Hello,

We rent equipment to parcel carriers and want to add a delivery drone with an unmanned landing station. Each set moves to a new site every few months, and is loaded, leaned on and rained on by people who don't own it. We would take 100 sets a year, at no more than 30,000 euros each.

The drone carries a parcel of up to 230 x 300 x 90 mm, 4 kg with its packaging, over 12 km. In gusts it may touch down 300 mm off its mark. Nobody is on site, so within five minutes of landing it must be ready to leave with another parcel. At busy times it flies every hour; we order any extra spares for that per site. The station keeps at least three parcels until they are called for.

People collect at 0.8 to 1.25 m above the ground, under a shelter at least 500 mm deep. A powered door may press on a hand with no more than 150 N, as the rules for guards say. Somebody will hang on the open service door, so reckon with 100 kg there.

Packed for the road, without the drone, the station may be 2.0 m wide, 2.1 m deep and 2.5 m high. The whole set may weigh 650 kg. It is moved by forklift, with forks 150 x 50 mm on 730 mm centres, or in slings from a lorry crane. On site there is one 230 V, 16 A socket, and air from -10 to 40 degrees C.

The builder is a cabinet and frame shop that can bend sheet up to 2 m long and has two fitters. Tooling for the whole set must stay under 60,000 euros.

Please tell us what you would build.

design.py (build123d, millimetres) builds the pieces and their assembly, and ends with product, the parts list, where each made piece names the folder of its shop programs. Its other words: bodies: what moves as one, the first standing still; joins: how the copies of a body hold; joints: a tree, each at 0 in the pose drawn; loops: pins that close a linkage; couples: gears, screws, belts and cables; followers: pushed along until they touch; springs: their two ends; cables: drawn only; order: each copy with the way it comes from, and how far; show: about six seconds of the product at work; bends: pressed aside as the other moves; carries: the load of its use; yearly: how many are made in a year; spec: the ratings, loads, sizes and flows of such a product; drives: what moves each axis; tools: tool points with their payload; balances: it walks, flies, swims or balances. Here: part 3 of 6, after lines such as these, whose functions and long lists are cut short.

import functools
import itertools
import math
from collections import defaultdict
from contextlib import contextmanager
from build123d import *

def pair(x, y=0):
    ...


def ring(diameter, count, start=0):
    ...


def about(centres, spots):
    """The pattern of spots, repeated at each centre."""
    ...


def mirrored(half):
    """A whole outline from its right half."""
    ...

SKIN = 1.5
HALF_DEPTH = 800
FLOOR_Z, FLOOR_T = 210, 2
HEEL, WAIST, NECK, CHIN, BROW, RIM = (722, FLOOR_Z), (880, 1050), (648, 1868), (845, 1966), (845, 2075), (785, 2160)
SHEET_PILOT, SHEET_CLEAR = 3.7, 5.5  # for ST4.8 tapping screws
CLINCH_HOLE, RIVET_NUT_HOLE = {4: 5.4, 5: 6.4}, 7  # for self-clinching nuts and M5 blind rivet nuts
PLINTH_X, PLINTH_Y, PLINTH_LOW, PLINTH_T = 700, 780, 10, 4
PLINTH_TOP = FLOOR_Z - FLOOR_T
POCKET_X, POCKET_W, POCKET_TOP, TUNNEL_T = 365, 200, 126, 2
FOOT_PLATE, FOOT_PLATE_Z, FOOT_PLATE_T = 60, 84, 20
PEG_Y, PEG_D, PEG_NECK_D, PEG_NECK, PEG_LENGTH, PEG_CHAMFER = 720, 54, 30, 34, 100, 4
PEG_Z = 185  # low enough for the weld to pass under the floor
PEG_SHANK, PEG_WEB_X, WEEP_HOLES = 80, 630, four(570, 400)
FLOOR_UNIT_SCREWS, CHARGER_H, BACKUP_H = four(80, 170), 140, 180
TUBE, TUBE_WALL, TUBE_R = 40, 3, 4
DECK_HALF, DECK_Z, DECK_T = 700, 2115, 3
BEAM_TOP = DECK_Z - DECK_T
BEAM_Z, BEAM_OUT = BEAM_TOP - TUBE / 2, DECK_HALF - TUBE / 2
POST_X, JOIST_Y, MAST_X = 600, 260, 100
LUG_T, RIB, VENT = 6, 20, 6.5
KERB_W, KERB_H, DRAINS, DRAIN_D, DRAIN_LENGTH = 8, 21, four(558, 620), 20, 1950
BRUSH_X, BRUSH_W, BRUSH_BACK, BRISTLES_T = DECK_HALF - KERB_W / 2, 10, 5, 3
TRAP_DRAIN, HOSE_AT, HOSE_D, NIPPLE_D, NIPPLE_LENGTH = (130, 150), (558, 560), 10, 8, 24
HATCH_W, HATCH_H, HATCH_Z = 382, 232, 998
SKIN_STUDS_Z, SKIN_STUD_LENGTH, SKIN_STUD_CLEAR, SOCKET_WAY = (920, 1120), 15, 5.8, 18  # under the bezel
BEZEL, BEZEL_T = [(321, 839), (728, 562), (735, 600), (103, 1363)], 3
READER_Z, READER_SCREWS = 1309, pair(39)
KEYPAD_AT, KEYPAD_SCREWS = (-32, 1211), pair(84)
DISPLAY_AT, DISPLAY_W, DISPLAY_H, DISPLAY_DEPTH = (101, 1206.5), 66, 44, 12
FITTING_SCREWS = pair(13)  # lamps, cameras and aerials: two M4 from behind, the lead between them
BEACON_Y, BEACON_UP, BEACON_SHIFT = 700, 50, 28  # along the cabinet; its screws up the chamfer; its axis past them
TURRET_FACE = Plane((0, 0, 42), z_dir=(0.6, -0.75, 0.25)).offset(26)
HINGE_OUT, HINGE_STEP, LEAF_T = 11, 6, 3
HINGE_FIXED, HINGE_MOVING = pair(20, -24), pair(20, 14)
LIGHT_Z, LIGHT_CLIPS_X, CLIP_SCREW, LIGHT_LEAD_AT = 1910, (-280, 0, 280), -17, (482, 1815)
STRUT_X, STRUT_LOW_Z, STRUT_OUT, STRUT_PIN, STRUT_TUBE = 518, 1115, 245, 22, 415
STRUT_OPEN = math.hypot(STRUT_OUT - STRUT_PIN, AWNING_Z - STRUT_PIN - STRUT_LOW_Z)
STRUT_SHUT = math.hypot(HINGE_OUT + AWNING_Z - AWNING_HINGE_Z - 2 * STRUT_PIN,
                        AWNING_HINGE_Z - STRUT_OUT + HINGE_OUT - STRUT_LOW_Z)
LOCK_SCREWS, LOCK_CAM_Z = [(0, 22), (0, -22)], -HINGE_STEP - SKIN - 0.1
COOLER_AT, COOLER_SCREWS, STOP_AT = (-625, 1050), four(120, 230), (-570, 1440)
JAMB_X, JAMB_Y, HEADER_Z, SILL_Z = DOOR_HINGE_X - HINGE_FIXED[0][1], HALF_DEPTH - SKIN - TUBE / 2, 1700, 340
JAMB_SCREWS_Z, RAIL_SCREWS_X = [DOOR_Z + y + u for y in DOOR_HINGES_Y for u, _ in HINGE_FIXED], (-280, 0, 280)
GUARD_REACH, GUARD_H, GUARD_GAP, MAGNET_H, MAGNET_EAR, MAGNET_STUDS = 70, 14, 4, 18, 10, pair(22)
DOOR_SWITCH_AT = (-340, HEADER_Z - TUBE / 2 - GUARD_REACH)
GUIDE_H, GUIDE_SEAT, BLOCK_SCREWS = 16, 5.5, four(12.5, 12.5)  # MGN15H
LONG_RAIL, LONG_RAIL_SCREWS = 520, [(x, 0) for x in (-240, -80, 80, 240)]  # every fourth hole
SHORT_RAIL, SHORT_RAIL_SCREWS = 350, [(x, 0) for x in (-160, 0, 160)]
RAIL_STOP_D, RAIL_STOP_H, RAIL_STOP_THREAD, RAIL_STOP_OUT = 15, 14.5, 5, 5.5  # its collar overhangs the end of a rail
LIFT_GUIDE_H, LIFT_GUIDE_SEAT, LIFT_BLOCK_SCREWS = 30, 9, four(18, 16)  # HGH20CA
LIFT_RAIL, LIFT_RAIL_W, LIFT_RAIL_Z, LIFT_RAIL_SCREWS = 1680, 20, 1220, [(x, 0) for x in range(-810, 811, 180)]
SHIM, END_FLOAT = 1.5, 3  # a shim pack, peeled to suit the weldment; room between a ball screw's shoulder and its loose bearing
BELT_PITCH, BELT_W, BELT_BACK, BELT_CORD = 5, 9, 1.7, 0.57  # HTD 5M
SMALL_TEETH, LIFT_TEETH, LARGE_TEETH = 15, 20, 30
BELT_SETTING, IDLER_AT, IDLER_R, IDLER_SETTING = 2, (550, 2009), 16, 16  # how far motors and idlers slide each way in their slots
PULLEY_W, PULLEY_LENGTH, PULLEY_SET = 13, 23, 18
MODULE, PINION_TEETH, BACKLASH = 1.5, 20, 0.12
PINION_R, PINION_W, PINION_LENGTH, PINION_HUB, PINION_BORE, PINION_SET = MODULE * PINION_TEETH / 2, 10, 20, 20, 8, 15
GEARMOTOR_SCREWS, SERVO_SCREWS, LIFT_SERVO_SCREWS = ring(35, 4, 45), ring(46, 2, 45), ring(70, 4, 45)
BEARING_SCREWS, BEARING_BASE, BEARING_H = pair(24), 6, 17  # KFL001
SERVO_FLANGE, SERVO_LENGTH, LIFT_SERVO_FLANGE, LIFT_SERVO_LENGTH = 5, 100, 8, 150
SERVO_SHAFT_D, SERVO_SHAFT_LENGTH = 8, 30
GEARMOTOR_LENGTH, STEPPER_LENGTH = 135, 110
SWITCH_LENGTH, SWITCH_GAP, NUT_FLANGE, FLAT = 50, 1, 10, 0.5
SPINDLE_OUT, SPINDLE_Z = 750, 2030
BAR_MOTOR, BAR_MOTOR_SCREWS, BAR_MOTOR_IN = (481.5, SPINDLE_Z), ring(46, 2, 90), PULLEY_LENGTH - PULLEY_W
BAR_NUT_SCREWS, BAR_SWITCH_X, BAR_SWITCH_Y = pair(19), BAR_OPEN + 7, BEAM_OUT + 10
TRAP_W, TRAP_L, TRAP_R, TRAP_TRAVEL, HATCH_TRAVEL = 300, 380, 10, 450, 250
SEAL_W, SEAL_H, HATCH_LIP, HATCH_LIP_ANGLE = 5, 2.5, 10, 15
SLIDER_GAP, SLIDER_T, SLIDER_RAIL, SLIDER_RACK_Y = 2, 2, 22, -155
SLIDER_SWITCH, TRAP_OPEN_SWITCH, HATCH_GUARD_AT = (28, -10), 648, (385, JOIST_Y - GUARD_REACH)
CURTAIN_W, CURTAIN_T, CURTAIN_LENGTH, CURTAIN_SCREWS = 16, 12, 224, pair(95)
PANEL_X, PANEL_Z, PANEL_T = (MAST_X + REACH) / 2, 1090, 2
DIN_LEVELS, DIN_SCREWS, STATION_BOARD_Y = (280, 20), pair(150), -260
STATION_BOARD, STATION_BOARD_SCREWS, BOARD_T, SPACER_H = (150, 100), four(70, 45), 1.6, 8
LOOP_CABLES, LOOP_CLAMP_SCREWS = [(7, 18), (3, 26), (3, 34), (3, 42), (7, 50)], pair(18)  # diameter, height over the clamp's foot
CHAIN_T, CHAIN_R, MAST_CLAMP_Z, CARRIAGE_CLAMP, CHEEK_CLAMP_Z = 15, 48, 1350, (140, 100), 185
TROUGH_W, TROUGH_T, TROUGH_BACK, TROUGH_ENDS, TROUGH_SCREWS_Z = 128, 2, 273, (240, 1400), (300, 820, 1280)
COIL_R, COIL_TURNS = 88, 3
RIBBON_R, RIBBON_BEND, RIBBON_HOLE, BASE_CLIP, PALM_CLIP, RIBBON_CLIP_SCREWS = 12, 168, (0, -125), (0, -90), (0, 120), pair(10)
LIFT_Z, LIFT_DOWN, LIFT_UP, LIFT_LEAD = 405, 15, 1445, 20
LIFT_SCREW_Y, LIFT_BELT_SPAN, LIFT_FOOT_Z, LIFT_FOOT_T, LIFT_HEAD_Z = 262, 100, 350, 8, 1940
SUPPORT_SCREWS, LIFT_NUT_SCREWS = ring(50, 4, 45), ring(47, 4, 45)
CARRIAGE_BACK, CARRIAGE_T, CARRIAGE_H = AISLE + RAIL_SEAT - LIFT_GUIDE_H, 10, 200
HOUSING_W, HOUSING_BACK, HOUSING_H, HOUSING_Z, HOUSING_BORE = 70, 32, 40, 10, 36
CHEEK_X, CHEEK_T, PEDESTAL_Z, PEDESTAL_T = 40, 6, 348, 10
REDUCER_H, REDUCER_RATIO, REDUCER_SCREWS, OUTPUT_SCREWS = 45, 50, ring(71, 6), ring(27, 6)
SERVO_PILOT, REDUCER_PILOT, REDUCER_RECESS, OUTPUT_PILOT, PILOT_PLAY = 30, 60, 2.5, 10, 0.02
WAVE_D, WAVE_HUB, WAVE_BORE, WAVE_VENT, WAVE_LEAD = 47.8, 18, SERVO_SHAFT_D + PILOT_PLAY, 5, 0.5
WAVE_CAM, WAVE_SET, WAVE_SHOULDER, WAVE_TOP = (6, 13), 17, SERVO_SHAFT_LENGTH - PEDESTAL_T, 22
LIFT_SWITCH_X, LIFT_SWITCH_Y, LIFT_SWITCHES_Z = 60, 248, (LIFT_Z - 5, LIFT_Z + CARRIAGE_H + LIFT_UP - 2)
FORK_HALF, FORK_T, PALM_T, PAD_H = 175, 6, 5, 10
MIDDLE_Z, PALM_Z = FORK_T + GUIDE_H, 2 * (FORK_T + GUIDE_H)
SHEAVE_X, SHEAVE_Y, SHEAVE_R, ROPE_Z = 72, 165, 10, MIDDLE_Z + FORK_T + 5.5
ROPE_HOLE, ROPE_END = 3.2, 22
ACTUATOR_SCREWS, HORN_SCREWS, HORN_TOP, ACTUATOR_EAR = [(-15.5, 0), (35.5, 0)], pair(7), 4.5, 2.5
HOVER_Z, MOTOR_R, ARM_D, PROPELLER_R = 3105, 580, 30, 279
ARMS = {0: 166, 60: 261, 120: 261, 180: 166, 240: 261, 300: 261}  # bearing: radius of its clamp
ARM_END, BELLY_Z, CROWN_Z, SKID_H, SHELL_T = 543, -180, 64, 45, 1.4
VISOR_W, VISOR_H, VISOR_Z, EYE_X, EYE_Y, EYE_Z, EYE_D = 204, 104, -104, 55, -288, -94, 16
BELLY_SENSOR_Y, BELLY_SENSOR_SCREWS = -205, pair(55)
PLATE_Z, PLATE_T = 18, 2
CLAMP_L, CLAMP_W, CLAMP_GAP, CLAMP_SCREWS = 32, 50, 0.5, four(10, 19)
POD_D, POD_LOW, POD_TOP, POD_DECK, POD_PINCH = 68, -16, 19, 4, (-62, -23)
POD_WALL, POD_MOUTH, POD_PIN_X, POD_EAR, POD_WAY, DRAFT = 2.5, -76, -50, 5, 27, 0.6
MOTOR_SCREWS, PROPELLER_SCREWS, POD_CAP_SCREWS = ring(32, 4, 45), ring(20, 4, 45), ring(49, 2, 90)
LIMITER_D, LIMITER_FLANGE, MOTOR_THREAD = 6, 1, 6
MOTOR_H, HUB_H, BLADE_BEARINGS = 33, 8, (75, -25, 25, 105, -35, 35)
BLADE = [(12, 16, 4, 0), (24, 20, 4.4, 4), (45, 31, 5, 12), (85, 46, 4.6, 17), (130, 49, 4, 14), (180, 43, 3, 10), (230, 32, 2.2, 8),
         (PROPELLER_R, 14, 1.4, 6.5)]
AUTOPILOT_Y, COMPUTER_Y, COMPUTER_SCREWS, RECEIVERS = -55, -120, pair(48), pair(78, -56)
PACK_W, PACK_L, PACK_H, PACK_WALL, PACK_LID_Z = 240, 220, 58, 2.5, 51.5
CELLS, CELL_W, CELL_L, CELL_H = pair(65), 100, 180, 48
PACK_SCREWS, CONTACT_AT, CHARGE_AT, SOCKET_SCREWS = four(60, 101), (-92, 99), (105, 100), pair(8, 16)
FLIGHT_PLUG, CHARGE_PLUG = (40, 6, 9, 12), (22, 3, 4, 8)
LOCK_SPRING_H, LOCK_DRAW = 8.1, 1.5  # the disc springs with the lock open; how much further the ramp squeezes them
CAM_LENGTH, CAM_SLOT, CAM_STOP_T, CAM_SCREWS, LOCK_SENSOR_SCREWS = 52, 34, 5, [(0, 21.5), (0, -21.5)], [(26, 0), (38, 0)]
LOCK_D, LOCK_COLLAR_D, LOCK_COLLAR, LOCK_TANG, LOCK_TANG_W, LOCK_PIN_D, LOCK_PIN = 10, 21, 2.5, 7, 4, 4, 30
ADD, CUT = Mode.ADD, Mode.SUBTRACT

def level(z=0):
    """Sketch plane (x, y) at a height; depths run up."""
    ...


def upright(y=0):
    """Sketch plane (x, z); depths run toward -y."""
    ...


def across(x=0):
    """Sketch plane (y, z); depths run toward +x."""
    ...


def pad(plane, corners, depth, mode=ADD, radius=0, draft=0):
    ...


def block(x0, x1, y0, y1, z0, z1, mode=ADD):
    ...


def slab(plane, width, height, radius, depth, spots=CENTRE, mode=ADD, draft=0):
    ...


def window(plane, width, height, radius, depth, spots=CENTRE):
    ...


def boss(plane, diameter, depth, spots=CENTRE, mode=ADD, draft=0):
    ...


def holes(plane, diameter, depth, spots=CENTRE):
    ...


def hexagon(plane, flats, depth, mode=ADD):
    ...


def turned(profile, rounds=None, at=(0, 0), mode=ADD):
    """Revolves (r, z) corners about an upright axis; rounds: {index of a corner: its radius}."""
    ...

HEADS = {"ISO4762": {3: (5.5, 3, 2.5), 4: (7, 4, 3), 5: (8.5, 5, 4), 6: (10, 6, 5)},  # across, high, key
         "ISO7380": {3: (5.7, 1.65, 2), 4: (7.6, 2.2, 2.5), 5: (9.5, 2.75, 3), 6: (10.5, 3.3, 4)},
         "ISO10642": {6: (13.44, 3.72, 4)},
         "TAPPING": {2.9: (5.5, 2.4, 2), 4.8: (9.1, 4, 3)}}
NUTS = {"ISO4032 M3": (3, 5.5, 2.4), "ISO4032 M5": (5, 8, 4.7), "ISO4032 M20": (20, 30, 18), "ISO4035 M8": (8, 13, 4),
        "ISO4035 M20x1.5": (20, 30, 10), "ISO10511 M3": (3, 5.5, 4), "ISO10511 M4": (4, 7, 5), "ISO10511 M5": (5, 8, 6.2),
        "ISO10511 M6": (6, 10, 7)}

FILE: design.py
def make_screw(standard, d, length):
    r, tip = d / 2, 0.8 * d if standard == "TAPPING" else 0.1 * d
    shank = [(0, -length), (0.1 * d if standard == "TAPPING" else r - tip, -length), (r, tip - length), (r, 0)]
    with BuildPart() as part:
        if standard == "ISO4026":
            turned([*shank, (0, 0)])
            hexagon(level(), r, -r, CUT)
        elif standard == "ISO10642":
            head, high, key = HEADS[standard][d]
            turned([*shank[:-1], (r, -high), (head / 2, 0), (0, 0)])
            hexagon(level(), key, -high / 2, CUT)
        else:
            head, high, key = HEADS[standard][d]
            side, top = (0.9, 0.45) if standard == "ISO4762" else (0.35, 0.26)
            turned([*shank, (head / 2, 0), (head / 2, side * high), (top * head, high), (0, high)])
            hexagon(level(high), key, -high / 2, CUT)
    return part.part


def make_nut(name):
    d, flats, high = NUTS[name]
    with BuildPart() as part:
        hexagon(level(), flats, high)
        holes(level(), d, high)
    return part.part


def disc_springs(height):
    """Eight discs in series, drawn as the ring that they fill."""
    turned([(5.1, 0), (10, 0), (10, height), (5.1, height)])


def make_lock_spring():
    with BuildPart() as part:
        disc_springs(LOCK_SPRING_H - LOCK_DRAW)
    return part.part


def make_open_lock_spring():
    with BuildPart() as part:
        disc_springs(LOCK_SPRING_H)
    return part.part


def make_compression_limiter():
    """Takes the preload of a motor screw past the pod's plastic."""
    r = LIMITER_D / 2 + 0.02
    with BuildPart() as part:
        turned([(2.15, -POD_DECK), (r - 0.3, -POD_DECK), (r, 0.5 - POD_DECK), (r, 0), (4.5, 0), (4.5, LIMITER_FLANGE), (2.15, LIMITER_FLANGE)])
    return part.part


def make_sealing_washer():
    with BuildPart() as part:
        turned([(2.15, 0), (7, 0), (7, 2), (2.15, 2)])
    return part.part


def lip_seal(width, height):
    """A mitred frame of flocked lip seal round an opening; the thin lip is drawn as the wedge that it sweeps."""
    for out, mode, draft in ((1 + SEAL_W, ADD, 40), (1, CUT, -40)):
        slab(level(), width + 2 * out, height + 2 * out, 7 + out, SEAL_H, mode=mode, draft=draft)


def make_trapdoor_seal():
    """Rides on the trapdoor as the rim of a tray, so that the water in it goes along to the drain."""
    with BuildPart() as part:
        lip_seal(TRAP_W, TRAP_L)
    return part.part


def make_hatch_seal():
    with BuildPart() as part:
        lip_seal(HATCH_W, HATCH_H)
    return part.part

def make_rim_brush():
    """Shuts the slot between rim and kerb; only the thin ears of the bar carriers part its bristles."""
    ends, top = (BRUSH_W / 2 - BRUSH_X, BRUSH_X + BRUSH_W / 2), RIM[1] - SKIN
    with BuildPart() as part:
        block(*ends, BRUSH_X - BRUSH_W / 2, BRUSH_X + BRUSH_W / 2, top - BRUSH_BACK, top)
        block(*ends, BRUSH_X - BRISTLES_T / 2, BRUSH_X + BRISTLES_T / 2, DECK_Z + KERB_H, top)
    return part.part


def make_lock_clip():
    with BuildPart() as part:
        turned([(4, 0), (8, 0), (8, 1), (4, 1)])
        pad(level(), [(0, 3.3), (0, -3.3), (2.3, -3.3), (9, -5), (9, 5), (2.3, 3.3)], 1, CUT)
    return part.part


def make_grommet():
    with BuildPart() as part:
        turned([(2, -SKIN - 2), (4.2, -SKIN - 2), (5.1, -SKIN), (4.5, -SKIN), (4.5, 0), (6, 0), (6, 2), (2, 2)])
    return part.part


def make_clinch_stud():
    with BuildPart() as part:
        turned([(0, -SLIDER_T), (2.03, -SLIDER_T), (2.03, 0), (2, 0), (2, 17.6), (1.6, 18), (0, 18)])
    return part.part


def make_skin_stud():
    """Holds the front skin, and with it the hatch's seal, to a hatch post."""
    tip = SKIN_STUD_LENGTH - SKIN
    with BuildPart() as part:
        turned([(0, -SKIN), (2.53, -SKIN), (2.53, 0), (2.5, 0), (2.5, tip - 0.5), (2, tip), (0, tip)])
    return part.part


def clinch_nut(d, across_body):
    boss(level(), across_body, 2)
    boss(level(), CLINCH_HOLE[d], -0.9)
    holes(level(-1), d, 3)


def make_small_clinch_nut():
    with BuildPart() as part:
        clinch_nut(4, 7.9)
    return part.part


def make_clinch_nut():
    with BuildPart() as part:
        clinch_nut(5, 8.7)
    return part.part


def make_rivet_nut():
    """The bulge that setting raises behind the wall is left off."""
    with BuildPart() as part:
        boss(level(), RIVET_NUT_HOLE, -12)
        holes(level(), 5, -12)
        holes(level(), 5.6, -3)
    return part.part


def make_door_magnet():
    with BuildPart() as part:
        slab(level(), 58, 26, 3, MAGNET_EAR)
        slab(level(), 28, 26, 3, MAGNET_H)
        holes(level(), 4.5, MAGNET_EAR, MAGNET_STUDS)
    return part.part


def make_rope_terminal():
    with BuildPart() as part:
        turned([(0, -10), (1.5, -10), (1.5, 14), (1.1, 14), (1.1, ROPE_END), (0, ROPE_END)])
    return part.part


def make_cable_clamp():
    with BuildPart() as part:
        slab(level(), 48, 14, 3, 4)
        slab(level(), 16, 14, 2, 58)
        holes(level(), 4.5, 4, LOOP_CLAMP_SCREWS)
        for d, height in LOOP_CABLES:
            holes(across(-8), d, 16, [(0, height)])
    return part.part


def make_ribbon_clip():
    middle = (PALM_Z - FORK_T) / 2 - RIBBON_R
    with BuildPart() as part:
        slab(level(), 28, 10, 3, 2)
        block(-6.5, 6.5, -5, 5, 0, middle + 3)
        block(-4.5, 4.5, -5, 5, middle - 1, middle + 1, CUT)
        holes(level(), 3.4, 2, RIBBON_CLIP_SCREWS)
    return part.part


def make_drain_pipe():
    with BuildPart() as part:
        boss(level(), DRAIN_D, -DRAIN_LENGTH)
        holes(level(), DRAIN_D - 3, -DRAIN_LENGTH)
    return part.part


def make_drain_nipple():
    with BuildPart() as part:
        boss(level(), NIPPLE_D, -NIPPLE_LENGTH)
        holes(level(), NIPPLE_D - 2, -NIPPLE_LENGTH)
    return part.part


def make_cross_pin():
    with BuildPart() as part:
        boss(level(), LOCK_PIN_D, LOCK_PIN)
        chamfer(part.edges().filter_by(GeomType.CIRCLE), 0.4)
    return part.part


def make_fork_pad():
    with BuildPart() as part:
        turned([(0, 0), (0, -PAD_H), (8.4, -PAD_H), (10, 0)])
    return part.part


def make_board_spacer():
    with BuildPart() as part:
        hexagon(level(), 5, SPACER_H)
        boss(level(), 3, -6)
        holes(level(2), 3, SPACER_H)
    return part.part


def make_shoulder_screw():
    with BuildPart() as part:
        turned([(0, -11), (3, -11), (3, 0), (4, 0), (4, 10.4), (6.5, 10.4), (6.5, 16), (0, 16)])
        hexagon(level(16), 4, -3, CUT)
    return part.part


def make_levelling_foot():
    with BuildPart() as part:
        turned([(0, 0), (36, 0), (36, 6), (14, 18), (10, 18), (10, 125), (0, 125)])
        hexagon(level(18), 24, 12)
    return part.part


def make_gland():
    with BuildPart() as part:
        turned([(0, -14), (10, -14), (10, 0), (12, 0), (12, 22), (8, 27), (0, 27)])
        hexagon(level(), 26, 5)
        holes(level(-14), 10, 41)
    return part.part


def make_lift_buffer():
    with BuildPart() as part:
        turned([(0, -10), (3, -10), (3, 0), (10, 0), (8, 38), (0, 38)])
    return part.part


def make_rail_stop():
    r, collar = RAIL_STOP_D / 2, RAIL_STOP_H - 4
    with BuildPart() as part:
        turned([(0, -RAIL_STOP_THREAD), (1.6, -RAIL_STOP_THREAD), (2, 0.4 - RAIL_STOP_THREAD), (2, 0), (5, 0), (5, collar), (r, collar),
                (r, RAIL_STOP_H), (0, RAIL_STOP_H)])
        hexagon(level(RAIL_STOP_H), 3, -3, CUT)
    return part.part


# ---------------------------------------------------------------- bought guides, screws, belts and motors


def guide_rail(length, width, height, play=0.0, mode=ADD):
    w, h = width / 2 + play, height + play
    pad(across(-length / 2), mirrored([(w, 0), (w, 0.6 * height), (w - 1, 0.72 * height), (w, 0.84 * height), (w, h)]), length, mode)


def small_rail(length, screws):
    guide_rail(length, 15, 10)
    holes(level(), 3.5, 10, screws)
    holes(level(GUIDE_SEAT), 6, 10, screws)


def make_long_rail():
    with BuildPart() as part:
        small_rail(LONG_RAIL, LONG_RAIL_SCREWS)
    return part.part


def make_short_rail():
    with BuildPart() as part:
        small_rail(SHORT_RAIL, SHORT_RAIL_SCREWS)
    return part.part


def make_guide_block():
    with BuildPart() as part:
        block(-21.7, 21.7, -16, 16, 4, GUIDE_H)
        block(-29.4, 29.4, -15.5, 15.5, 4, GUIDE_H - 0.6)
        guide_rail(60, 15, 10, 0.04, CUT)
        holes(level(GUIDE_H), 3, -5, BLOCK_SCREWS)
    return part.part


def make_lift_rail():
    with BuildPart() as part:
        guide_rail(LIFT_RAIL, LIFT_RAIL_W, 17.5)
        holes(level(), 6, 18, LIFT_RAIL_SCREWS)
        holes(level(LIFT_GUIDE_SEAT), 9.5, 18, LIFT_RAIL_SCREWS)
    return part.part


def make_lift_block():
    with BuildPart() as part:
        block(-25, 25, -22, 22, 4.6, LIFT_GUIDE_H)
        block(-38.7, 38.7, -21, 21, 4.6, LIFT_GUIDE_H - 1)
        guide_rail(80, LIFT_RAIL_W, 17.5, 0.04, CUT)
        holes(level(LIFT_GUIDE_H), 5, -7.5, LIFT_BLOCK_SCREWS)
    return part.part


def make_bearing_flange():
    with BuildPart() as part:
        pad(level(), mirrored([(7, -20), (32, -6), (32, 6), (7, 20)]), BEARING_BASE, radius=6)
        boss(level(), 34, BEARING_H - 3)
        holes(level(), 18.1, BEARING_H)
        holes(level(4), 24.1, 6.1)
        holes(level(), 7, BEARING_BASE, BEARING_SCREWS)
    return part.part


def make_bearing_ring():
    with BuildPart() as part:
        boss(level(1), 18, BEARING_H - 1)
        boss(level(4.05), 24, 6)
        holes(level(), 12, BEARING_H)
    return part.part


def make_thrust_housing():
    with BuildPart() as part:
        slab(level(), 52, 52, 8, 12)
        boss(level(), 40, 26)
        holes(level(), 22.1, 26)
        holes(level(4), 28.1, 18.1)
        holes(level(), 5.5, 12, SUPPORT_SCREWS)
    return part.part


def make_thrust_ring():
    with BuildPart() as part:
        boss(level(1), 22, 26)
        boss(level(4.05), 28, 18)
        holes(level(), 15, 27)
    return part.part


def shaft_flat(d, z0, z1):
    block(d / 2 - FLAT, d, -d, d, z0, z1, CUT)


def make_bar_spindle():
    shoulder, end = DECK_HALF - LUG_T - BEARING_H - END_FLOAT, DECK_HALF + 1 + PULLEY_LENGTH
    with BuildPart() as part:
        boss(level(-end), 12, 2 * end)
        chamfer(part.edges().filter_by(GeomType.CIRCLE), 0.4)
        boss(level(-shoulder), 16, 2 * shoulder)
        shaft_flat(12, end - 12, end)
        shaft_flat(12, -end, 12 - end)
    return part.part


def ball_nut(screw, body, length, flange, flats, hole, spots):
    """Of the flange's six holes only those that take a screw are drawn."""
    boss(level(), flange, NUT_FLANGE)
    block(-flange, flange, -flats / 2, flats / 2, 0, NUT_FLANGE, Mode.INTERSECT)
    boss(level(), body - 0.04, -length)
    holes(level(-length), screw + 0.1, length + NUT_FLANGE)
    holes(level(), hole, NUT_FLANGE, spots)


def make_bar_nut():
    with BuildPart() as part:
        ball_nut(16, 28, 37, 48, 40, 5.5, BAR_NUT_SCREWS)
    return part.part


def make_lift_screw():
    top, end = LIFT_HEAD_Z - LIFT_FOOT_Z, -LIFT_FOOT_T - 1
    with BuildPart() as part:
        boss(level(end - PULLEY_LENGTH), 12, top - end + PULLEY_LENGTH)
        chamfer(part.edges().filter_by(GeomType.CIRCLE), 0.4)
        boss(level(end), 15, 40)
        boss(level(27), 20, top - BEARING_H - END_FLOAT - 27)
        shaft_flat(12, end - PULLEY_LENGTH, end - 11)
    return part.part


def make_lift_nut():
    with BuildPart() as part:
        ball_nut(20, HOUSING_BORE, 45, 58, 46, 6.6, LIFT_NUT_SCREWS)
    return part.part


def pulley_radius(teeth):
    return teeth * BELT_PITCH / (2 * math.pi) - BELT_CORD


def pulley(teeth, bore, hub):
    r = pulley_radius(teeth)
    boss(level(1), 2 * r, PULLEY_W - 2)
    holes(level(1), 2.9, PULLEY_W - 2, ring(2 * r - 1.3, teeth))
    for z in (0, PULLEY_W - 1):
        boss(level(z), 2 * r + 5, 1)
    boss(level(PULLEY_W), hub, PULLEY_LENGTH - PULLEY_W)
    holes(level(), bore, PULLEY_LENGTH)
    holes(across(), 4, hub, [(0, PULLEY_SET)])


def make_small_pulley():
    with BuildPart() as part:
        pulley(SMALL_TEETH, 8, 20)
    return part.part


def make_lift_pulley():
    with BuildPart() as part:
        pulley(LIFT_TEETH, 14, 26)
    return part.part


def make_cross_pulley():
    with BuildPart() as part:
        pulley(LIFT_TEETH, 12, 26)
    return part.part


def make_large_pulley():
    with BuildPart() as part:
        pulley(LARGE_TEETH, 12, 26)
    return part.part


def belt(*others, teeth=LARGE_TEETH):
    """The back of a belt, anticlockwise from a pulley at the origin round other wheels (x, y, radius);
    an idler on its back has a negative radius. Its teeth are left off."""
    wheels = [(Vector(x, y), r) for x, y, r in [(0, 0, pulley_radius(teeth)), *others]]
    for grow, mode in ((BELT_BACK, ADD), (0, CUT)):
        runs = []
        for (a, ra), (b, rb) in zip(wheels, wheels[1:] + wheels[:1]):
            out = (b - a).normalized().rotate(Axis.Z, -math.degrees(math.acos((ra - rb) / (b - a).length)))
            runs.append((a + out * (ra + grow), b + out * (rb + grow)))
        with BuildSketch() as loop:
            with BuildLine():
                for (start, end), (onward, _) in zip(runs, runs[1:] + runs[:1]):
                    Line(start, end)
                    TangentArc(end, onward, tangent=end - start)
            make_face()
        extrude(loop.sketch, BELT_W, dir=(0, 0, 1), mode=mode)


def cross_belt(teeth):
    idler = (SPINDLE_OUT - IDLER_AT[0], SPINDLE_Z - IDLER_AT[1], -IDLER_R - BELT_BACK)
    belt((2 * SPINDLE_OUT, 0, pulley_radius(teeth)), idler, teeth=teeth)


def make_cross_belt():
    with BuildPart() as part:
        cross_belt(LARGE_TEETH)
    return part.part


def make_inner_belt():
    """On smaller pulleys, so that both its runs pass between those of the belts that it crosses."""
    with BuildPart() as part:
        cross_belt(LIFT_TEETH)
    return part.part


def make_bar_belt():
    with BuildPart() as part:
        belt((math.dist(BAR_MOTOR, (SPINDLE_OUT, SPINDLE_Z)), 0, pulley_radius(SMALL_TEETH)))
    return part.part


def make_lift_belt():
    with BuildPart() as part:
        belt((LIFT_BELT_SPAN, 0, pulley_radius(LIFT_TEETH)))
    return part.part


def make_idler_stud():
    with BuildPart() as part:
        turned([(0, -15), (3, -15), (3, 0), (6, 0), (6, 6), (7.5, 7.5), (6, 9), (6, 13), (0, 13)])
        hexagon(level(13), 4, -4, CUT)
    return part.part


def make_idler_roller():
    with BuildPart() as part:
        turned([(6.1, 2), (IDLER_R, 2), (IDLER_R, 13), (6.1, 13), (6.1, 9), (7.6, 7.5), (6.1, 6)])
    return part.part


def motor_room(d, drum):
    """Room in a motor's case for its shaft and rotor."""
    holes(level(-10), d + 0.1, 20)
    holes(level(-9.9), drum + 0.4, -30.2)


def motor_shaft(d, length, drum):
    turned([(0, -40), (drum / 2, -40), (drum / 2, -10), (d / 2, -10), (d / 2, length - 0.4), (d / 2 - 0.4, length), (0, length)])
    shaft_flat(d, 8, length)


def servo_case(size, flange, length, pilot, hole, spots):
    half, cut = size / 2, size * 0.16
    slab(level(), size, size, 3, -flange)
    pad(level(), mirrored([(cut, -half), (half, -cut), (half, cut), (cut, half)]), 25 - length)
    boss(level(), size - 3, -length)  # encoder
    boss(level(), pilot - PILOT_PLAY, 2.5)
    holes(level(), hole, -flange, spots)


def make_servo():
    with BuildPart() as part:
        servo_case(40, SERVO_FLANGE, SERVO_LENGTH, 30, 4.5, SERVO_SCREWS)
        motor_room(SERVO_SHAFT_D, 18)
    return part.part


def make_servo_rotor():
    with BuildPart() as part:
        motor_shaft(SERVO_SHAFT_D, SERVO_SHAFT_LENGTH, 18)
    return part.part


def make_lift_servo():
    with BuildPart() as part:
        servo_case(60, LIFT_SERVO_FLANGE, LIFT_SERVO_LENGTH, 50, 5.5, LIFT_SERVO_SCREWS)
        motor_room(14, 30)
    return part.part


def make_lift_rotor():
    with BuildPart() as part:
        motor_shaft(14, 35, 30)
    return part.part


def gearhead():
    boss(level(), 42, -46)
    boss(level(), 22, 2)
    holes(level(), 4, -8, GEARMOTOR_SCREWS)
    motor_room(8, 22)


def make_gearmotor():
    with BuildPart() as part:
        gearhead()
        boss(level(-46), 40, 46 - GEARMOTOR_LENGTH)
    return part.part


def make_gearmotor_shaft():
    with BuildPart() as part:
        motor_shaft(8, 40, 22)
    return part.part


def make_fork_motor():
    with BuildPart() as part:
        gearhead()
        slab(level(-46), 42, 42, 6, 46 - STEPPER_LENGTH)
    return part.part


def make_fork_motor_shaft():
    with BuildPart() as part:
        motor_shaft(8, 30, 22)
    return part.part


def make_reducer_housing():
    with BuildPart() as part:
        turned([(25, 0), (39.5, 0), (39.5, 12), (31, 12), (31, 42), (25, 42), (25, 39), (28, 36), (25, 33)])
        r = (REDUCER_PILOT - PILOT_PLAY) / 2
        turned([(r - 3, 0), (r - 3, -2), (r - 0.5, -2), (r, -1.5), (r, 0)])
        holes(level(), 4.5, 12, REDUCER_SCREWS)
    return part.part


def make_flexspline():
    with BuildPart() as part:
        turned([(0, 30), (24, 30), (24, 4), (24.9, 4), (24.9, 33.1), (27.8, 36), (24.9, 38.9), (24.9, REDUCER_H), (0, REDUCER_H)])
        boss(level(REDUCER_H), OUTPUT_PILOT - PILOT_PLAY, 4)
        chamfer(part.edges().sort_by(Axis.Z)[-1], 0.5)
        holes(level(REDUCER_H), 5, -9, OUTPUT_SCREWS)
    return part.part


def make_wave_generator():
    """Its bore, with a flat, slips over the servo's shaft until the shoulder rests on the shaft's end"""
    low, high = WAVE_CAM
    with BuildPart() as part:
        boss(level(low), WAVE_D, high - low)
        chamfer(part.edges().sort_by(Axis.Z)[-1], WAVE_LEAD)
        boss(level(high), WAVE_HUB, WAVE_TOP - high)
        with BuildSketch(level(low)) as bore:
            Circle(WAVE_BORE / 2)
            split(bisect_by=across(WAVE_BORE / 2 - FLAT), keep=Keep.BOTTOM)
        extrude(bore.sketch, WAVE_SHOULDER - low, mode=CUT)
        chamfer(part.faces().sort_by(Axis.Z)[0].inner_wires()[0].edges(), WAVE_LEAD)
        holes(level(WAVE_SHOULDER), WAVE_VENT, WAVE_TOP - WAVE_SHOULDER)
        holes(across(), 4, WAVE_HUB, [(0, WAVE_SET)])
    return part.part


def make_actuator():
    with BuildPart() as part:
        slab(level(), 40, 20, 2, -26, [(10, 0)])
        slab(level(), 59, 18, 2, -ACTUATOR_EAR, [(10, 0)])
        holes(level(), 3.4, -ACTUATOR_EAR, ACTUATOR_SCREWS)
        holes(level(), 6.1, -8.1)
    return part.part


def make_actuator_horn():
    with BuildPart() as part:
        turned([(0, -8), (3, -8), (3, 0.5), (10, 0.5), (10, HORN_TOP), (0, HORN_TOP)])
        holes(level(), 3, HORN_TOP, HORN_SCREWS)
    return part.part


def make_sheave_hub():
    with BuildPart() as part:
        turned([(2.6, 0), (4.5, 0), (4.5, 4), (6, 5.5), (4.5, 7), (4.5, 10), (2.6, 10)])
    return part.part


def make_sheave():
    with BuildPart() as part:
        turned([(4.6, 2), (11, 2), (11, 3.5), (SHEAVE_R - 1, 5.5), (11, 7.5), (11, 9), (4.6, 9), (4.6, 7), (6.1, 5.5), (4.6, 4)])
    return part.part


# ---------------------------------------------------------------- bought fittings of the cabinet


def make_fixed_leaf():
    with BuildPart() as part:
        block(-33, 33, -34, -2, 0, LEAF_T)
        for x in (-33, 13):
            block(x, x + 20, -5, -2, 0, HINGE_OUT)
            boss(across(x), 10, 20, [(0, HINGE_OUT)])
        boss(across(-33), 5, 66, [(0, HINGE_OUT)])
        holes(level(), 5.5, LEAF_T, HINGE_FIXED)
    return part.part


def make_moving_leaf():
    with BuildPart() as part:
        block(-33, 33, 5.5, 22, HINGE_STEP, HINGE_STEP + LEAF_T)
        block(-12.8, 12.8, 1, 6, HINGE_STEP, HINGE_STEP + LEAF_T)
        boss(across(-12.8), 9.6, 25.6, [(0, HINGE_OUT)])
        holes(across(-13), 5.1, 26, [(0, HINGE_OUT)])
        holes(level(HINGE_STEP), 5.5, LEAF_T, HINGE_MOVING)
    return part.part


def strut_eye():
    boss(across(-5), 16, 10)
    holes(across(-6), 8.1, 12)


def make_strut_tube():
    full = STRUT_TUBE - 20
    floor = full - 20 - STRUT_OPEN + STRUT_SHUT
    with BuildPart() as part:
        turned([(0, 6), (4, 6), (4, 18), (11, 22), (11, STRUT_TUBE), (5.05, STRUT_TUBE), (5.05, full), (9, full), (9, floor), (0, floor)])
        strut_eye()
    return part.part


def make_strut_rod():
    piston = STRUT_OPEN - STRUT_TUBE + 20
    with BuildPart() as part:
        turned([(0, 6), (4, 6), (4, 16), (7, 18), (7, 36), (5, 38), (5, piston), (8.95, piston), (8.95, piston + 20), (0, piston + 20)])
        strut_eye()
    return part.part


def make_lock_housing():
    with BuildPart() as part:
        slab(level(), 32, 60, 12, 6)
        boss(level(), 22, -7)
        holes(level(-7), 14.1, 13)
        holes(level(), 5.5, 6, LOCK_SCREWS)
    return part.part


def make_lock_knob():
    with BuildPart() as part:
        turned([(0, LOCK_CAM_Z), (7, LOCK_CAM_Z), (7, 6.1), (12, 6.1), (12, 11), (0, 11)])
        slab(level(11), 32, 7, 3, 16)
        boss(level(11), 18, 16)  # key cylinder
        block(-4, 4, -1, 1, 13, 27, CUT)
        block(-4, 4, -4, 4, LOCK_CAM_Z - 3, LOCK_CAM_Z)
        holes(level(1), 5, -15)
    return part.part


def fitting_threads():
    holes(level(), 4, 8, FITTING_SCREWS)


def make_beacon_base():
    with BuildPart() as part:
        turned([(0, 0), (67, 0), (67, 10), (59, 18), (0, 18)], at=(0, BEACON_SHIFT))
        fitting_threads()
    return part.part


def make_beacon_lens():
    with BuildPart() as part:
        turned([(55, 18), (58, 18), (54, 104), (0, 107), (0, 104), (51, 101)], {2: 14, 5: 11}, (0, BEACON_SHIFT))
    return part.part


def make_presence_dome():
    with BuildPart() as part:
        pad(level(), mirrored([(32, -34), (50, 0), (60, 46)]), 13, radius=8)
        turned([(0, 13), (40, 13), (37, 18), (29, 18), (29, 47), (0, 47)], {4: 27}, (0, 3))
        fitting_threads()
    return part.part


def make_turret_camera():
    with BuildPart() as part:
        turned([(0, 0), (38, 0), (38, 24), (35, 28), (35, 76), (0, 76)], {4: 33})
        split(bisect_by=TURRET_FACE, keep=Keep.BOTTOM)
        fitting_threads()
    return part.part


def make_turret_glass():
    with BuildPart() as part:
        boss(TURRET_FACE, 44, 2)
    return part.part


def make_paddle_swivel():
    with BuildPart() as part:
        turned([(0, 0), (19, 0), (19, 30), (0, 30)], {2: 6})
        boss(level(20), 14, 8, [(0, 36)])
        block(-5, 5, 0, 36, 20, 24)
        fitting_threads()
    return part.part


def make_paddle():
    with BuildPart() as part:
        pad(level(10), mirrored([(19, 19), (27, 130)]), 10, radius=7)
    return part.part


def make_deck_camera():
    with BuildPart() as part:
        turned([(0, 0), (40, 0), (40, 38), (53, 38), (53, 66), (20, 100), (0, 102)], {4: 40, 5: 18})
        slab(level(), 152, 22, 10, 10, [(0, 20)])
        for spot in pair(69, 20):
            turned([(0, 10), (5, 10), (5, 80), (8, 84), (8, 92), (0, 94)], at=spot)
        fitting_threads()
    return part.part


def make_deck_camera_visor():
    with BuildPart() as part:
        boss(level(10), 94, 28)
        boss(upright(), 20, 50, pair(14, 23))
        holes(level(), 80, 40)
    return part.part


def make_reference_antenna():
    with BuildPart() as part:
        turned([(0, 0), (24, 0), (24, 8), (48, 14), (48, 22), (32, 38), (0, 42)], {4: 8, 5: 20})
        fitting_threads()
    return part.part


def make_weather_sensor():
    with BuildPart() as part:
        turned([(0, 0), (22, 0), (22, 40), (40, 52), (40, 70), (0, 70)])
        boss(level(70), 6, 24, ring(64, 4))
        turned([(0, 94), (40, 94), (40, 102), (0, 112)])
        fitting_threads()
    return part.part


def make_stop_box():
    with BuildPart() as part:
        slab(level(), 68, 68, 8, 50)
        fitting_threads()
    return part.part


def make_stop_button():
    with BuildPart() as part:
        turned([(0, 50), (11, 50), (11, 64), (20, 66), (20, 78), (0, 80)], {4: 5})
    return part.part


def make_door_switch():
    with BuildPart() as part:
        slab(level(), 60, 26, 3, GUARD_H)
        fitting_threads()
    return part.part


def make_light_curtain():
    with BuildPart() as part:
        slab(level(), CURTAIN_LENGTH, CURTAIN_W, 2, CURTAIN_T)
        holes(level(), 3, 6, CURTAIN_SCREWS)
    return part.part


def make_display_module():
    """Looks through skin and bezel, and is bonded to the skin by the gasket on its flange."""
    with BuildPart() as part:
        slab(level(), DISPLAY_W - 1, DISPLAY_H - 1, 2, SKIN + BEZEL_T - 0.5)
        slab(level(), DISPLAY_W + 12, DISPLAY_H + 12, 2, -DISPLAY_DEPTH)
    return part.part


def make_light_bar():
    with BuildPart() as part:
        slab(across(-452), 16, 14, 3, 904, [(0, 7)])
    return part.part


def make_light_clip():
    with BuildPart() as part:
        pad(across(-9), [(-23, 0), (-8, 0), (-8, 14), (8, 14), (8, 5), (10, 5), (10, 16), (-10, 16), (-10, 3), (-23, 3)], 18)
        holes(level(), 4.5, 3, [(0, CLIP_SCREW)])
    return part.part


def make_code_reader():
    with BuildPart() as part:
        slab(level(), 90, 72, 4, 6)
        slab(level(), 66, 56, 3, -36)
        window(level(4), 56, 44, 2, 2)
        holes(level(), 3, 4.5, READER_SCREWS)
    return part.part


def make_reader_glass():
    with BuildPart() as part:
        slab(level(4), 56, 44, 2, 2)
        holes(level(4), 12, 2)
    return part.part


def make_keypad():
    with BuildPart() as part:
        slab(level(), 180, 66, 2, 5.5)
        slab(level(), 154, 52, 3, -22)
        slab(level(5.5), 22, 22, 3, 2.5, [(x, y) for x in range(-70, 71, 28) for y in (-15, 15)])
        holes(level(), 3, 4.5, KEYPAD_SCREWS)
    return part.part


def make_air_conditioner():
    with BuildPart() as part:
        slab(level(), 280, 500, 10, 160)
        window(level(160), 220, 9, 2, -12, about([(0, 120), (0, -120)], [(0, y) for y in range(-72, 73, 24)]))
        holes(level(), 140, 25, [(0, 120), (0, -120)])
        holes(level(), 5, 12, COOLER_SCREWS)
        holes(level(), 20, 16)
    return part.part


def make_home_switch():
    with BuildPart() as part:
        boss(level(), 8, -SWITCH_LENGTH)
        chamfer(part.edges().filter_by(GeomType.CIRCLE), 0.5)
    return part.part


def make_box_switch():
    return make_home_switch()


# ---------------------------------------------------------------- bought switchgear


def make_din_rail():
    with BuildPart() as part:
        pad(across(-170), mirrored([(13.5, 0), (13.5, 6.5), (17.5, 6.5), (17.5, 7.5), (12.5, 7.5), (12.5, 1)]), 340)
        holes(level(), 5.2, 1, DIN_SCREWS)
    return part.part


# What it is sold as, width, height, depth, grams, finish
SWITCHGEAR = {
    "Isolator": ("isolator switch 230 V 32 A, two poles", 36, 82, 72, 160, "light grey plastic"),
    "Breaker": ("residual-current circuit breaker with fuse function 230 V C16 30 mA", 36, 84, 74, 210, "light grey plastic"),
    "Surge protector": ("surge protector 275 V type 2", 36, 90, 70, 220, "orange plastic"),
    "Safety relay": ("safety relay 24 V, four two-channel inputs, two outputs", 23, 100, 115, 200, "yellow plastic"),
    "Contactor": ("contactor 48 V DC 32 A, coil 24 V", 45, 78, 95, 480, "dark grey plastic"),
    "Terminal block": ("terminal block 32 A, 14 ways with earth", 80, 60, 72, 190, "grey plastic"),
    "Drive supply": ("power supply 230 V to 48 V 960 W", 110, 125, 150, 2470, "aluminium"),
    "Logic supply": ("power supply with backup charger 230 V to 24 V 240 W", 63, 125, 115, 1000, "aluminium"),
    "Servo drive": ("servo drive 48 V 10 A, 30 A peak, CANopen, brake output", 36, 140, 90, 380, "black plastic"),
    "Stepper drive": ("closed-loop stepper drive 48 V 3 A, CANopen", 30, 116, 72, 230, "black plastic"),
    "Brake chopper": ("brake chopper for a 48 V bus, cuts in at 53 V, with resistor, 50 W lasting, 500 W peak", 40, 116, 90, 350, "aluminium"),
    "Station computer": ("fanless industrial computer 24 V 25 W, CAN and PoE", 60, 150, 110, 950, "aluminium"),
    "Router": ("cellular router with RTK receiver 24 V 8 W", 45, 110, 90, 420, "blue plastic"),
}


def make_switchgear(name):
    _, width, height, depth, _, _ = SWITCHGEAR[name]
    with BuildPart() as part:
        pad(across(-width / 2), mirrored([(height / 2, 3), (height / 2, depth - 18), (height / 2 - 16, depth - 18),
                                          (height / 2 - 16, depth)]), width)
        pad(across(-width / 2), mirrored([(18.5, 3), (17, 6.5), (17.5, 6.5), (17.5, 7.5)]), width, CUT)  # 35 mm top-hat rail
    return part.part


def floor_unit(height):
    slab(level(), 190, 364, 6, 2)
    slab(level(), 190, 310, 6, height)
    holes(level(), SHEET_CLEAR, 2, FLOOR_UNIT_SCREWS)


def make_charger():
    with BuildPart() as part:
        floor_unit(CHARGER_H)
        holes(across(95), 90, -8, pair(70, CHARGER_H / 2))  # fans
    return part.part


def make_backup_battery():
    with BuildPart() as part:
        floor_unit(BACKUP_H)
    return part.part


# ---------------------------------------------------------------- bought parts of the aircraft


def arm_tube(bearing):
    start = ARMS[bearing] - CLAMP_L / 2 - 2
    boss(across(start), ARM_D, ARM_END - start)
    holes(across(start), ARM_D - 3, ARM_END - start)
    holes(level(), 3, ARM_D, [(MOTOR_R + POD_PIN_X, 0)])  # for the screw that keeps the pod upright


def make_side_arm():
    with BuildPart() as part:
        arm_tube(0)
    return part.part


def make_corner_arm():
    with BuildPart() as part:
        arm_tube(60)
    return part.part


def make_rotor_stator():
    with BuildPart() as part:
        boss(level(11), 62, 10)
        holes(level(11), 3.4, 10, ring(55, 24))
        turned([(0, 0), (24, 0), (30, 4), (30, 6), (11, 6), (11, 24), (0, 24)])
        holes(level(), 8.1, 24)
        holes(level(), 12, 2)
        holes(level(), 4, MOTOR_THREAD, MOTOR_SCREWS)
    return part.part


def make_rotor_bell():
    with BuildPart() as part:
        turned([(0, 0.9), (5.5, 0.9), (5.5, 1.9), (4, 1.9), (4, 24.1), (14, 24.1), (16, 26), (31.4, 25), (31.4, 7), (33.85, 7),
                (33.85, 27), (15, 31), (14, MOTOR_H), (4, MOTOR_H), (4, MOTOR_H + 4), (0, MOTOR_H + 4)])
        holes(level(22), 11, 12, ring(47, 6))
        holes(level(MOTOR_H), 3, -6, PROPELLER_SCREWS)
    return part.part


def propeller(hand):
    sections = []
    for radius, chord, thickness, angle in BLADE:
        nose, back, tail, face = (Vector(0, *p).rotate(Axis.X, hand * angle) + (radius, 0, HUB_H / 2 + radius / 40) for p in (
            (chord / 2, 0), (0.1 * chord, 0.6 * thickness), (-chord / 2, 0), (0.1 * chord, -0.4 * thickness)))
        sections.append(Face(Wire([Edge.make_spline([nose, back, tail]), Edge.make_spline([tail, face, nose])])))
    with BuildPart() as blade:
        loft(sections)
    with BuildPart() as part:
        boss(level(), 32, HUB_H)
        with PolarLocations(0, 2):
            add(blade.part)
        holes(level(-3), 8.1, HUB_H + 6)
        holes(level(-3), 3.2, HUB_H + 6, PROPELLER_SCREWS)
    return part.part


def make_left_propeller():
    return propeller(1)


def make_right_propeller():
    return propeller(-1)


def make_speed_controller():
    with BuildPart() as part:
        slab(level(), 44, 26, 3, 10, [(2, 0)])
    return part.part


def make_position_lamp():
    with BuildPart() as part:
        turned([(0, 0), (21, 0), (19, 8), (0, 9)], {2: 6})
    return part.part


def make_nose_camera():
    with BuildPart() as part:
        turned([(0, -20), (EYE_D / 2 - 0.05, -20), (EYE_D / 2 - 0.05, 0), (5.5, 0), (4.5, -1.5), (0, -1)])
    return part.part


def make_belly_sensor():
    with BuildPart() as part:
        slab(level(), 150, 22, 8, 9)
        boss(level(), 20, 17)
        boss(level(), 12, 12, pair(32))
        holes(level(), 4, 8, BELLY_SENSOR_SCREWS)
    return part.part


def make_autopilot():
    with BuildPart() as part:
        slab(level(), 70, 36, 4, 3)
        slab(level(3), 84, 44, 4, 16)
    return part.part


def make_mission_computer():
    with BuildPart() as part:
        slab(level(), 106, 20, 3, 4)
        slab(level(), 86, 60, 4, 26)
        window(level(26), 4, 70, 1, -6, [(x, 0) for x in range(-32, 33, 16)])
        holes(level(), 3.4, 4, COMPUTER_SCREWS)
    return part.part

def make_satellite_receiver():
    with BuildPart() as part:
        turned([(0, 0), (24, 0), (24, 16), (0, 16)], {2: 5})
    return part.part


def connector_pins(length, pin, spacing, engagement):
    """The half with the pins, which is dead until a pack is on it; they float in its body. Sense pins are left off."""
    tip = -PLATE_T - engagement
    slab(level(), length + 2, 16, 2, 12)
    slab(level(), 24, 20, 2, 4, [(0, 11)])
    slab(level(), length - 7, pin + 5, 1, -PLATE_T)
    for spot in pair(spacing):
        turned([(0, 0), (pin / 2, 0), (pin / 2, tip + pin / 2), (pin / 6, tip), (0, tip)], at=spot)
    holes(level(), 3.4, 4, SOCKET_SCREWS)


def connector_sockets(mouth, length, pin, spacing, engagement):
    """The pack's half stands between floor and lid, with its live sleeves sunk in a nose that ends at the plane of the mouth."""
    slab(level(PACK_WALL), length, 13, 2, PACK_LID_Z - PACK_WALL)
    slab(mouth, length - 6, 10, 1, -10)
    holes(mouth, pin + 0.05, -engagement - 2, pair(spacing))
    boss(mouth, pin + 1.6, -1, pair(spacing), CUT, 45)


def make_pack_socket():
    with BuildPart() as part:
        connector_pins(*FLIGHT_PLUG)
    return part.part


def make_charge_plug():
    with BuildPart() as part:
        connector_pins(*CHARGE_PLUG)
    return part.part


def make_pack_contact():
    with BuildPart() as part:
        connector_sockets(level(PACK_H), *FLIGHT_PLUG)
    return part.part


def make_charge_contact():
    with BuildPart() as part:
        connector_sockets(-level(), *CHARGE_PLUG)
    return part.part


def make_lock_sensor():
    """Sees the end of the cross pin only when it lies in its seat."""
    with BuildPart() as part:
        block(LOCK_PIN / 2 + SWITCH_GAP, 44, -4, 4, 0, 11)
        holes(level(), 3, 6, LOCK_SENSOR_SCREWS)
    return part.part


def make_cell_block():
    with BuildPart() as part:
        slab(upright(CELL_L / 2), CELL_W, CELL_H, 4, CELL_L, [(0, CELL_H / 2)])
    return part.part


def make_pack_monitor():
    with BuildPart() as part:
        slab(level(), 44, 10, 1, 38)
    return part.part


# ---------------------------------------------------------------- where each copy goes, in the order of assembly

PLACES, BODIES, JOINS, ORDER = defaultdict(list), defaultdict(list, station=[]), [], [[]]
JOINTS, COUPLES, DRIVES, LOOPS, SWITCHES = [], [], [], [], {}
X, Y, Z = Vector(1, 0, 0), Vector(0, 1, 0), Vector(0, 0, 1)
HERE, OVER, HALF_TURN = Location(), Rot(180, 0, 0), Rot(0, 0, 180)
BOTH, SIDES = [HERE, HALF_TURN], [Rot(0, 0, 90 * k) for k in range(4)]


def seat(point, z, x):
    return Location(Plane(point, x, z))


def heading(place, way=Z):
    return [round(v, 5) for v in (place * Pos(way)).position - place.position]


def spread(place, spots, z=0):
    return [place * Pos(x, y, z) for x, y in spots]


def copy(piece, place, body):
    PLACES[piece].append(place)
    BODIES[body].append(f"{piece}-{len(PLACES[piece])}")
    return BODIES[body][-1]


def step(names, way, travel):
    ORDER[-1].append({"put": names, "from": list(way), "travel": travel})


def join(how, names, others):
    JOINS.extend([name, other, how] for name in names for other in others)


def put(piece, places, body="station", way=Z, travel=40, **joins):
    """Fits copies of a piece, each from its own direction `way`; weld=[...], glue=[...] and so on join them to others."""
    names = []
    for place in places if isinstance(places, list) else [places]:
        names.append(copy(piece, place, body))
        step(names[-1:], heading(place, way), travel)
    for how, others in joins.items():
        join(how, names, others)
    return names


def brought(names, move):
    """What has just been fitted comes round a corner: a further move on its way out."""
    for entry in ORDER[-1]:
        if entry.get("put", [None])[0] in names:
            entry["path"] = [list(Vector(entry.pop("from")) * entry.pop("travel")), list(move)]


def slid_aside(screws, blocks, shift):
    """The guide blocks are pushed off the holes while the screws just fitted go in."""
    for entry in ORDER[-1][-len(screws):]:
        entry["aside"] = {name: shift for name in blocks}


def put_unit(*parts, way=Z, travel=50):
    """Fits the parts of one bought unit together; each is (piece, place, body)."""
    names = [copy(*part) for part in parts]
    step(names, heading(parts[0][1], way), travel)
    return names


def fasten(piece, place, spots, z, body="station", under=False, clear=1):
    """Screws or nuts that bear on the face z of a place, from above or from under it."""
    return put(piece, [p * OVER if under else p for p in spread(place, spots, z)], body, travel=fastener_length(piece) + clear)


def fastener_length(piece):
    return float(piece.rpartition("x")[2]) if "screw" in piece else 14


@contextmanager
def built_aside(name, way, travel):
    ORDER.append([])
    yield
    steps = ORDER.pop()
    ORDER[-1].append({"group": name, "steps": steps})
    step(["@" + name], way, travel)


def joint(name, kind, on, place, axis=Z, limits=None, **words):
    """A joint that moves the body of the same name."""
    JOINTS.append({"name": name, "type": kind, "on": on, "moves": name, "at": list(place.position), "axis": heading(place, axis),
                   **({"range": list(limits)} if limits else {}), **words})


def couple(follows, drive, between, **words):
    COUPLES.append({"follows": follows, "drive": drive, "between": between, **words})


def drive(name, by, rated, peak, speed, **words):
    DRIVES.append({"joint": name, "by": by, "rated": rated, "peak": peak, "speed": speed, **words})


def put_wheel(piece, place, bore, set_z, body, way=Z):
    """A pulley, pinion or wave generator, with its set screw on the shaft's flat."""
    name, = put(piece, place, body, way, 26)
    screw = put("Set screw M4x6", place * seat((bore / 2 - FLAT + 6, 0, set_z), X, Y), body, travel=14)
    brought(screw, heading(place, way * 60))
    return name


def put_belt(piece, wheel, other):
    """An endless belt is slipped slack over its pulleys and then tensioned."""
    place = seat(wheel.position, heading(wheel), other.position - wheel.position) * Pos(0, 0, (PULLEY_W - BELT_W) / 2)
    name = copy(piece, place, "station")
    ORDER[-1].append({"put": [name], "in_place": "wound"})
    return name


def put_fitting(place, *pieces):
    put_unit(*[(piece, place, "station") for piece in pieces])
    return fasten("Button screw M4x8", place, FITTING_SCREWS, -SKIN, under=True)


def put_switch(role, place, proud, body="station", way=-Z):
    """A proximity switch whose face stands proud of the plate at a place, and its lock nut."""
    SWITCHES[role], = put("Home switch", place * Pos(0, 0, proud), body, way, SWITCH_LENGTH + 1)
    return put("Thin nut M8", place, body, travel=proud + 1)


def put_guard_switch(lug):
    put("Door switch", lug, travel=20)
    fasten("Button screw M4x12", lug, FITTING_SCREWS, -LUG_T, under=True)


def put_magnet(place, body, sheet, sunk=0):
    """The coded magnet of a safety switch, on two studs that are pressed in flush from outside."""
    put("Clinch stud", spread(place, MAGNET_STUDS, -sunk), body, -Z, press=sheet)
    put("Door magnet", place, body, travel=20)
    fasten("Lock nut M4", place, MAGNET_STUDS, MAGNET_EAR, body)


def put_clinch_nuts(piece, place, spots, z, body, sheet):
    """Pressed in from under the face z of a place."""
    put(piece, [p * OVER for p in spread(place, spots, z)], body, travel=3, press=sheet)


def put_guide(rail, place, block_at, rail_body, block_body, stops=()):
    """A size 15 rail with its block and the stops that keep it on; gives the block's place."""
    rider = place * Pos(block_at, 0, 0)
    unit = put_unit((rail, place, rail_body), ("Guide block", rider, block_body), travel=20)
    screws = fasten("Cap screw M3x10", place, LONG_RAIL_SCREWS if rail == "Long rail" else SHORT_RAIL_SCREWS, GUIDE_SEAT, rail_body)
    slid_aside(screws, unit[1:], heading(place, X * -math.copysign(65, block_at)))
    put("Rail stop", spread(place, stops), rail_body, travel=RAIL_STOP_THREAD + 1)
    return rider


def meshing(rack_place, along, z, set_screw):
    """The place of a pinion in mesh with a rack, with its set screw near the bearing given."""
    tooth = 360 / PINION_TEETH
    turn = -90 - tooth / 2 - math.degrees(along / PINION_R)
    return rack_place * Pos(along, PINION_R, z) * Rot(0, 0, turn + tooth * round((set_screw - turn) / tooth))


FRONT = seat((0, -HALF_DEPTH, 0), -Y, X)
REAR = HALF_TURN * FRONT
TRAP_FRAME, HATCH_FRAME = Pos(0, 0, BEAM_TOP), seat((0, SKIN - HALF_DEPTH, HATCH_Z), -Y, -Z)
MAINS_PANEL, DRIVE_PANEL = (seat((x, JOIST_Y + TUBE / 2, PANEL_Z), Y, -X) for x in (-PANEL_X, PANEL_X))
TURNTABLE = Pos(0, 0, LIFT_Z + PEDESTAL_Z + PEDESTAL_T)
FORK = TURNTABLE * Pos(0, 0, REDUCER_H)
MAST_CLAMP = seat((CARRIAGE_CLAMP[0] + 2 * CHAIN_R, TROUGH_BACK - TROUGH_T, MAST_CLAMP_Z), -Y, Z)
LIFT_CLAMP = seat((CARRIAGE_CLAMP[0], CARRIAGE_BACK, LIFT_Z + CARRIAGE_CLAMP[1]), Y, Z)
CHEEK_CLAMP, FORK_CLAMP = seat((CHEEK_X + CHEEK_T, 0, LIFT_Z + CHEEK_CLAMP_Z), X, Y), FORK * seat((COIL_R, 0, 0), -Z, Y)
LIMIT_LUGS = [seat((LIFT_SWITCH_X, LIFT_SWITCH_Y, z), -Y, X) for z in LIFT_SWITCHES_Z]
BAR_SWITCH_LUGS = [side * seat((BAR_SWITCH_X, BAR_SWITCH_Y, SPINDLE_Z), Y, Z) for side in SIDES]
DOOR_GUARD, HATCH_GUARD = REAR * Pos(*DOOR_SWITCH_AT, HINGE_STEP - LEAF_T - MAGNET_H - GUARD_GAP - GUARD_H), HATCH_FRAME * Pos(*HATCH_GUARD_AT, -TUBE)
AIRCRAFT = Pos(0, 0, HOVER_Z)
PINION_RATIO = math.degrees(1 / PINION_R)


def gearmotor_seat(frame, pinion_x):
    return frame * Pos(pinion_x, SLIDER_RACK_Y - PINION_R, -TUBE - LUG_T)


def weld_plinth():
    """Welded upside down on the floor plate."""
    floor = put("Floor", Pos(0, 0, FLOOR_Z))
    bearer_z = (PLINTH_TOP + POCKET_TOP + TUNNEL_T) / 2
    bearers = put("Floor bearer", [Pos(0, y, bearer_z) for y in (-BEAM_OUT, -JOIST_Y, JOIST_Y, BEAM_OUT)], way=-Z, weld=floor)
    corners = []
    for turn in BOTH:
        side = put("Plinth side", turn * Pos(PLINTH_X, 0, 0) * Rot(0, 0, 90), way=-Y, weld=floor + bearers)
        for end, y in zip(BOTH, (PEG_Y, -PEG_Y)):
            web = put("Peg web", turn * Pos(PEG_WEB_X, 0, 0) * end, way=-Z, travel=80, weld=[bearers[-1 if end is turn else 0]])
            put("Lifting peg", turn * seat((PLINTH_X, y, PEG_Z), X, Y), travel=PEG_SHANK + 10, weld=side + web)
        x, y = (half - PLINTH_T - FOOT_PLATE / 2 for half in (PLINTH_X, PLINTH_Y))
        corners += spread(turn, [(x, y), (x, -y)])
        put("Foot plate", [c * Pos(0, 0, FOOT_PLATE_Z) for c in corners[-2:]], way=-X, weld=side)
    tunnels = put("Fork tunnel", spread(HERE, pair(POCKET_X)), way=-Z, weld=bearers)
    for turn, plates in zip(BOTH, ((2, 3), (1, 4))):
        put("Plinth end", turn * Pos(0, -PLINTH_Y, 0), way=-Y, travel=80,
            weld=[*floor, *tunnels, "Plinth side-1", "Plinth side-2", *(f"{piece}-{k}" for k in plates for piece in ("Foot plate", "Peg web"))])
    return floor, corners


def weld_door_frame(floor, posts):
    """Gives each tube with the spots of its rivet nuts, as seen from behind the cabinet."""
    jambs = put("Door jamb", spread(HERE, pair(JAMB_X, JAMB_Y)), weld=floor)
    sill = put("Door sill", Pos(0, JAMB_Y, SILL_Z), way=Y, weld=jambs)
    header = put("Door header", Pos(0, JAMB_Y, HEADER_Z), weld=jambs)
    for place, post in zip(spread(HERE, pair(POST_X), HEADER_Z), posts):
        put("Header tie", place, weld=[post, *header])
    put("Switch lug", DOOR_GUARD, way=-Y, weld=header)
    spots = [[(x, z) for z in JAMB_SCREWS_Z] for x in (-JAMB_X, JAMB_X)] + [[(x, z) for x in RAIL_SCREWS_X] for z in (SILL_Z, HEADER_Z)]
    return zip(jambs + sill + header, spots)
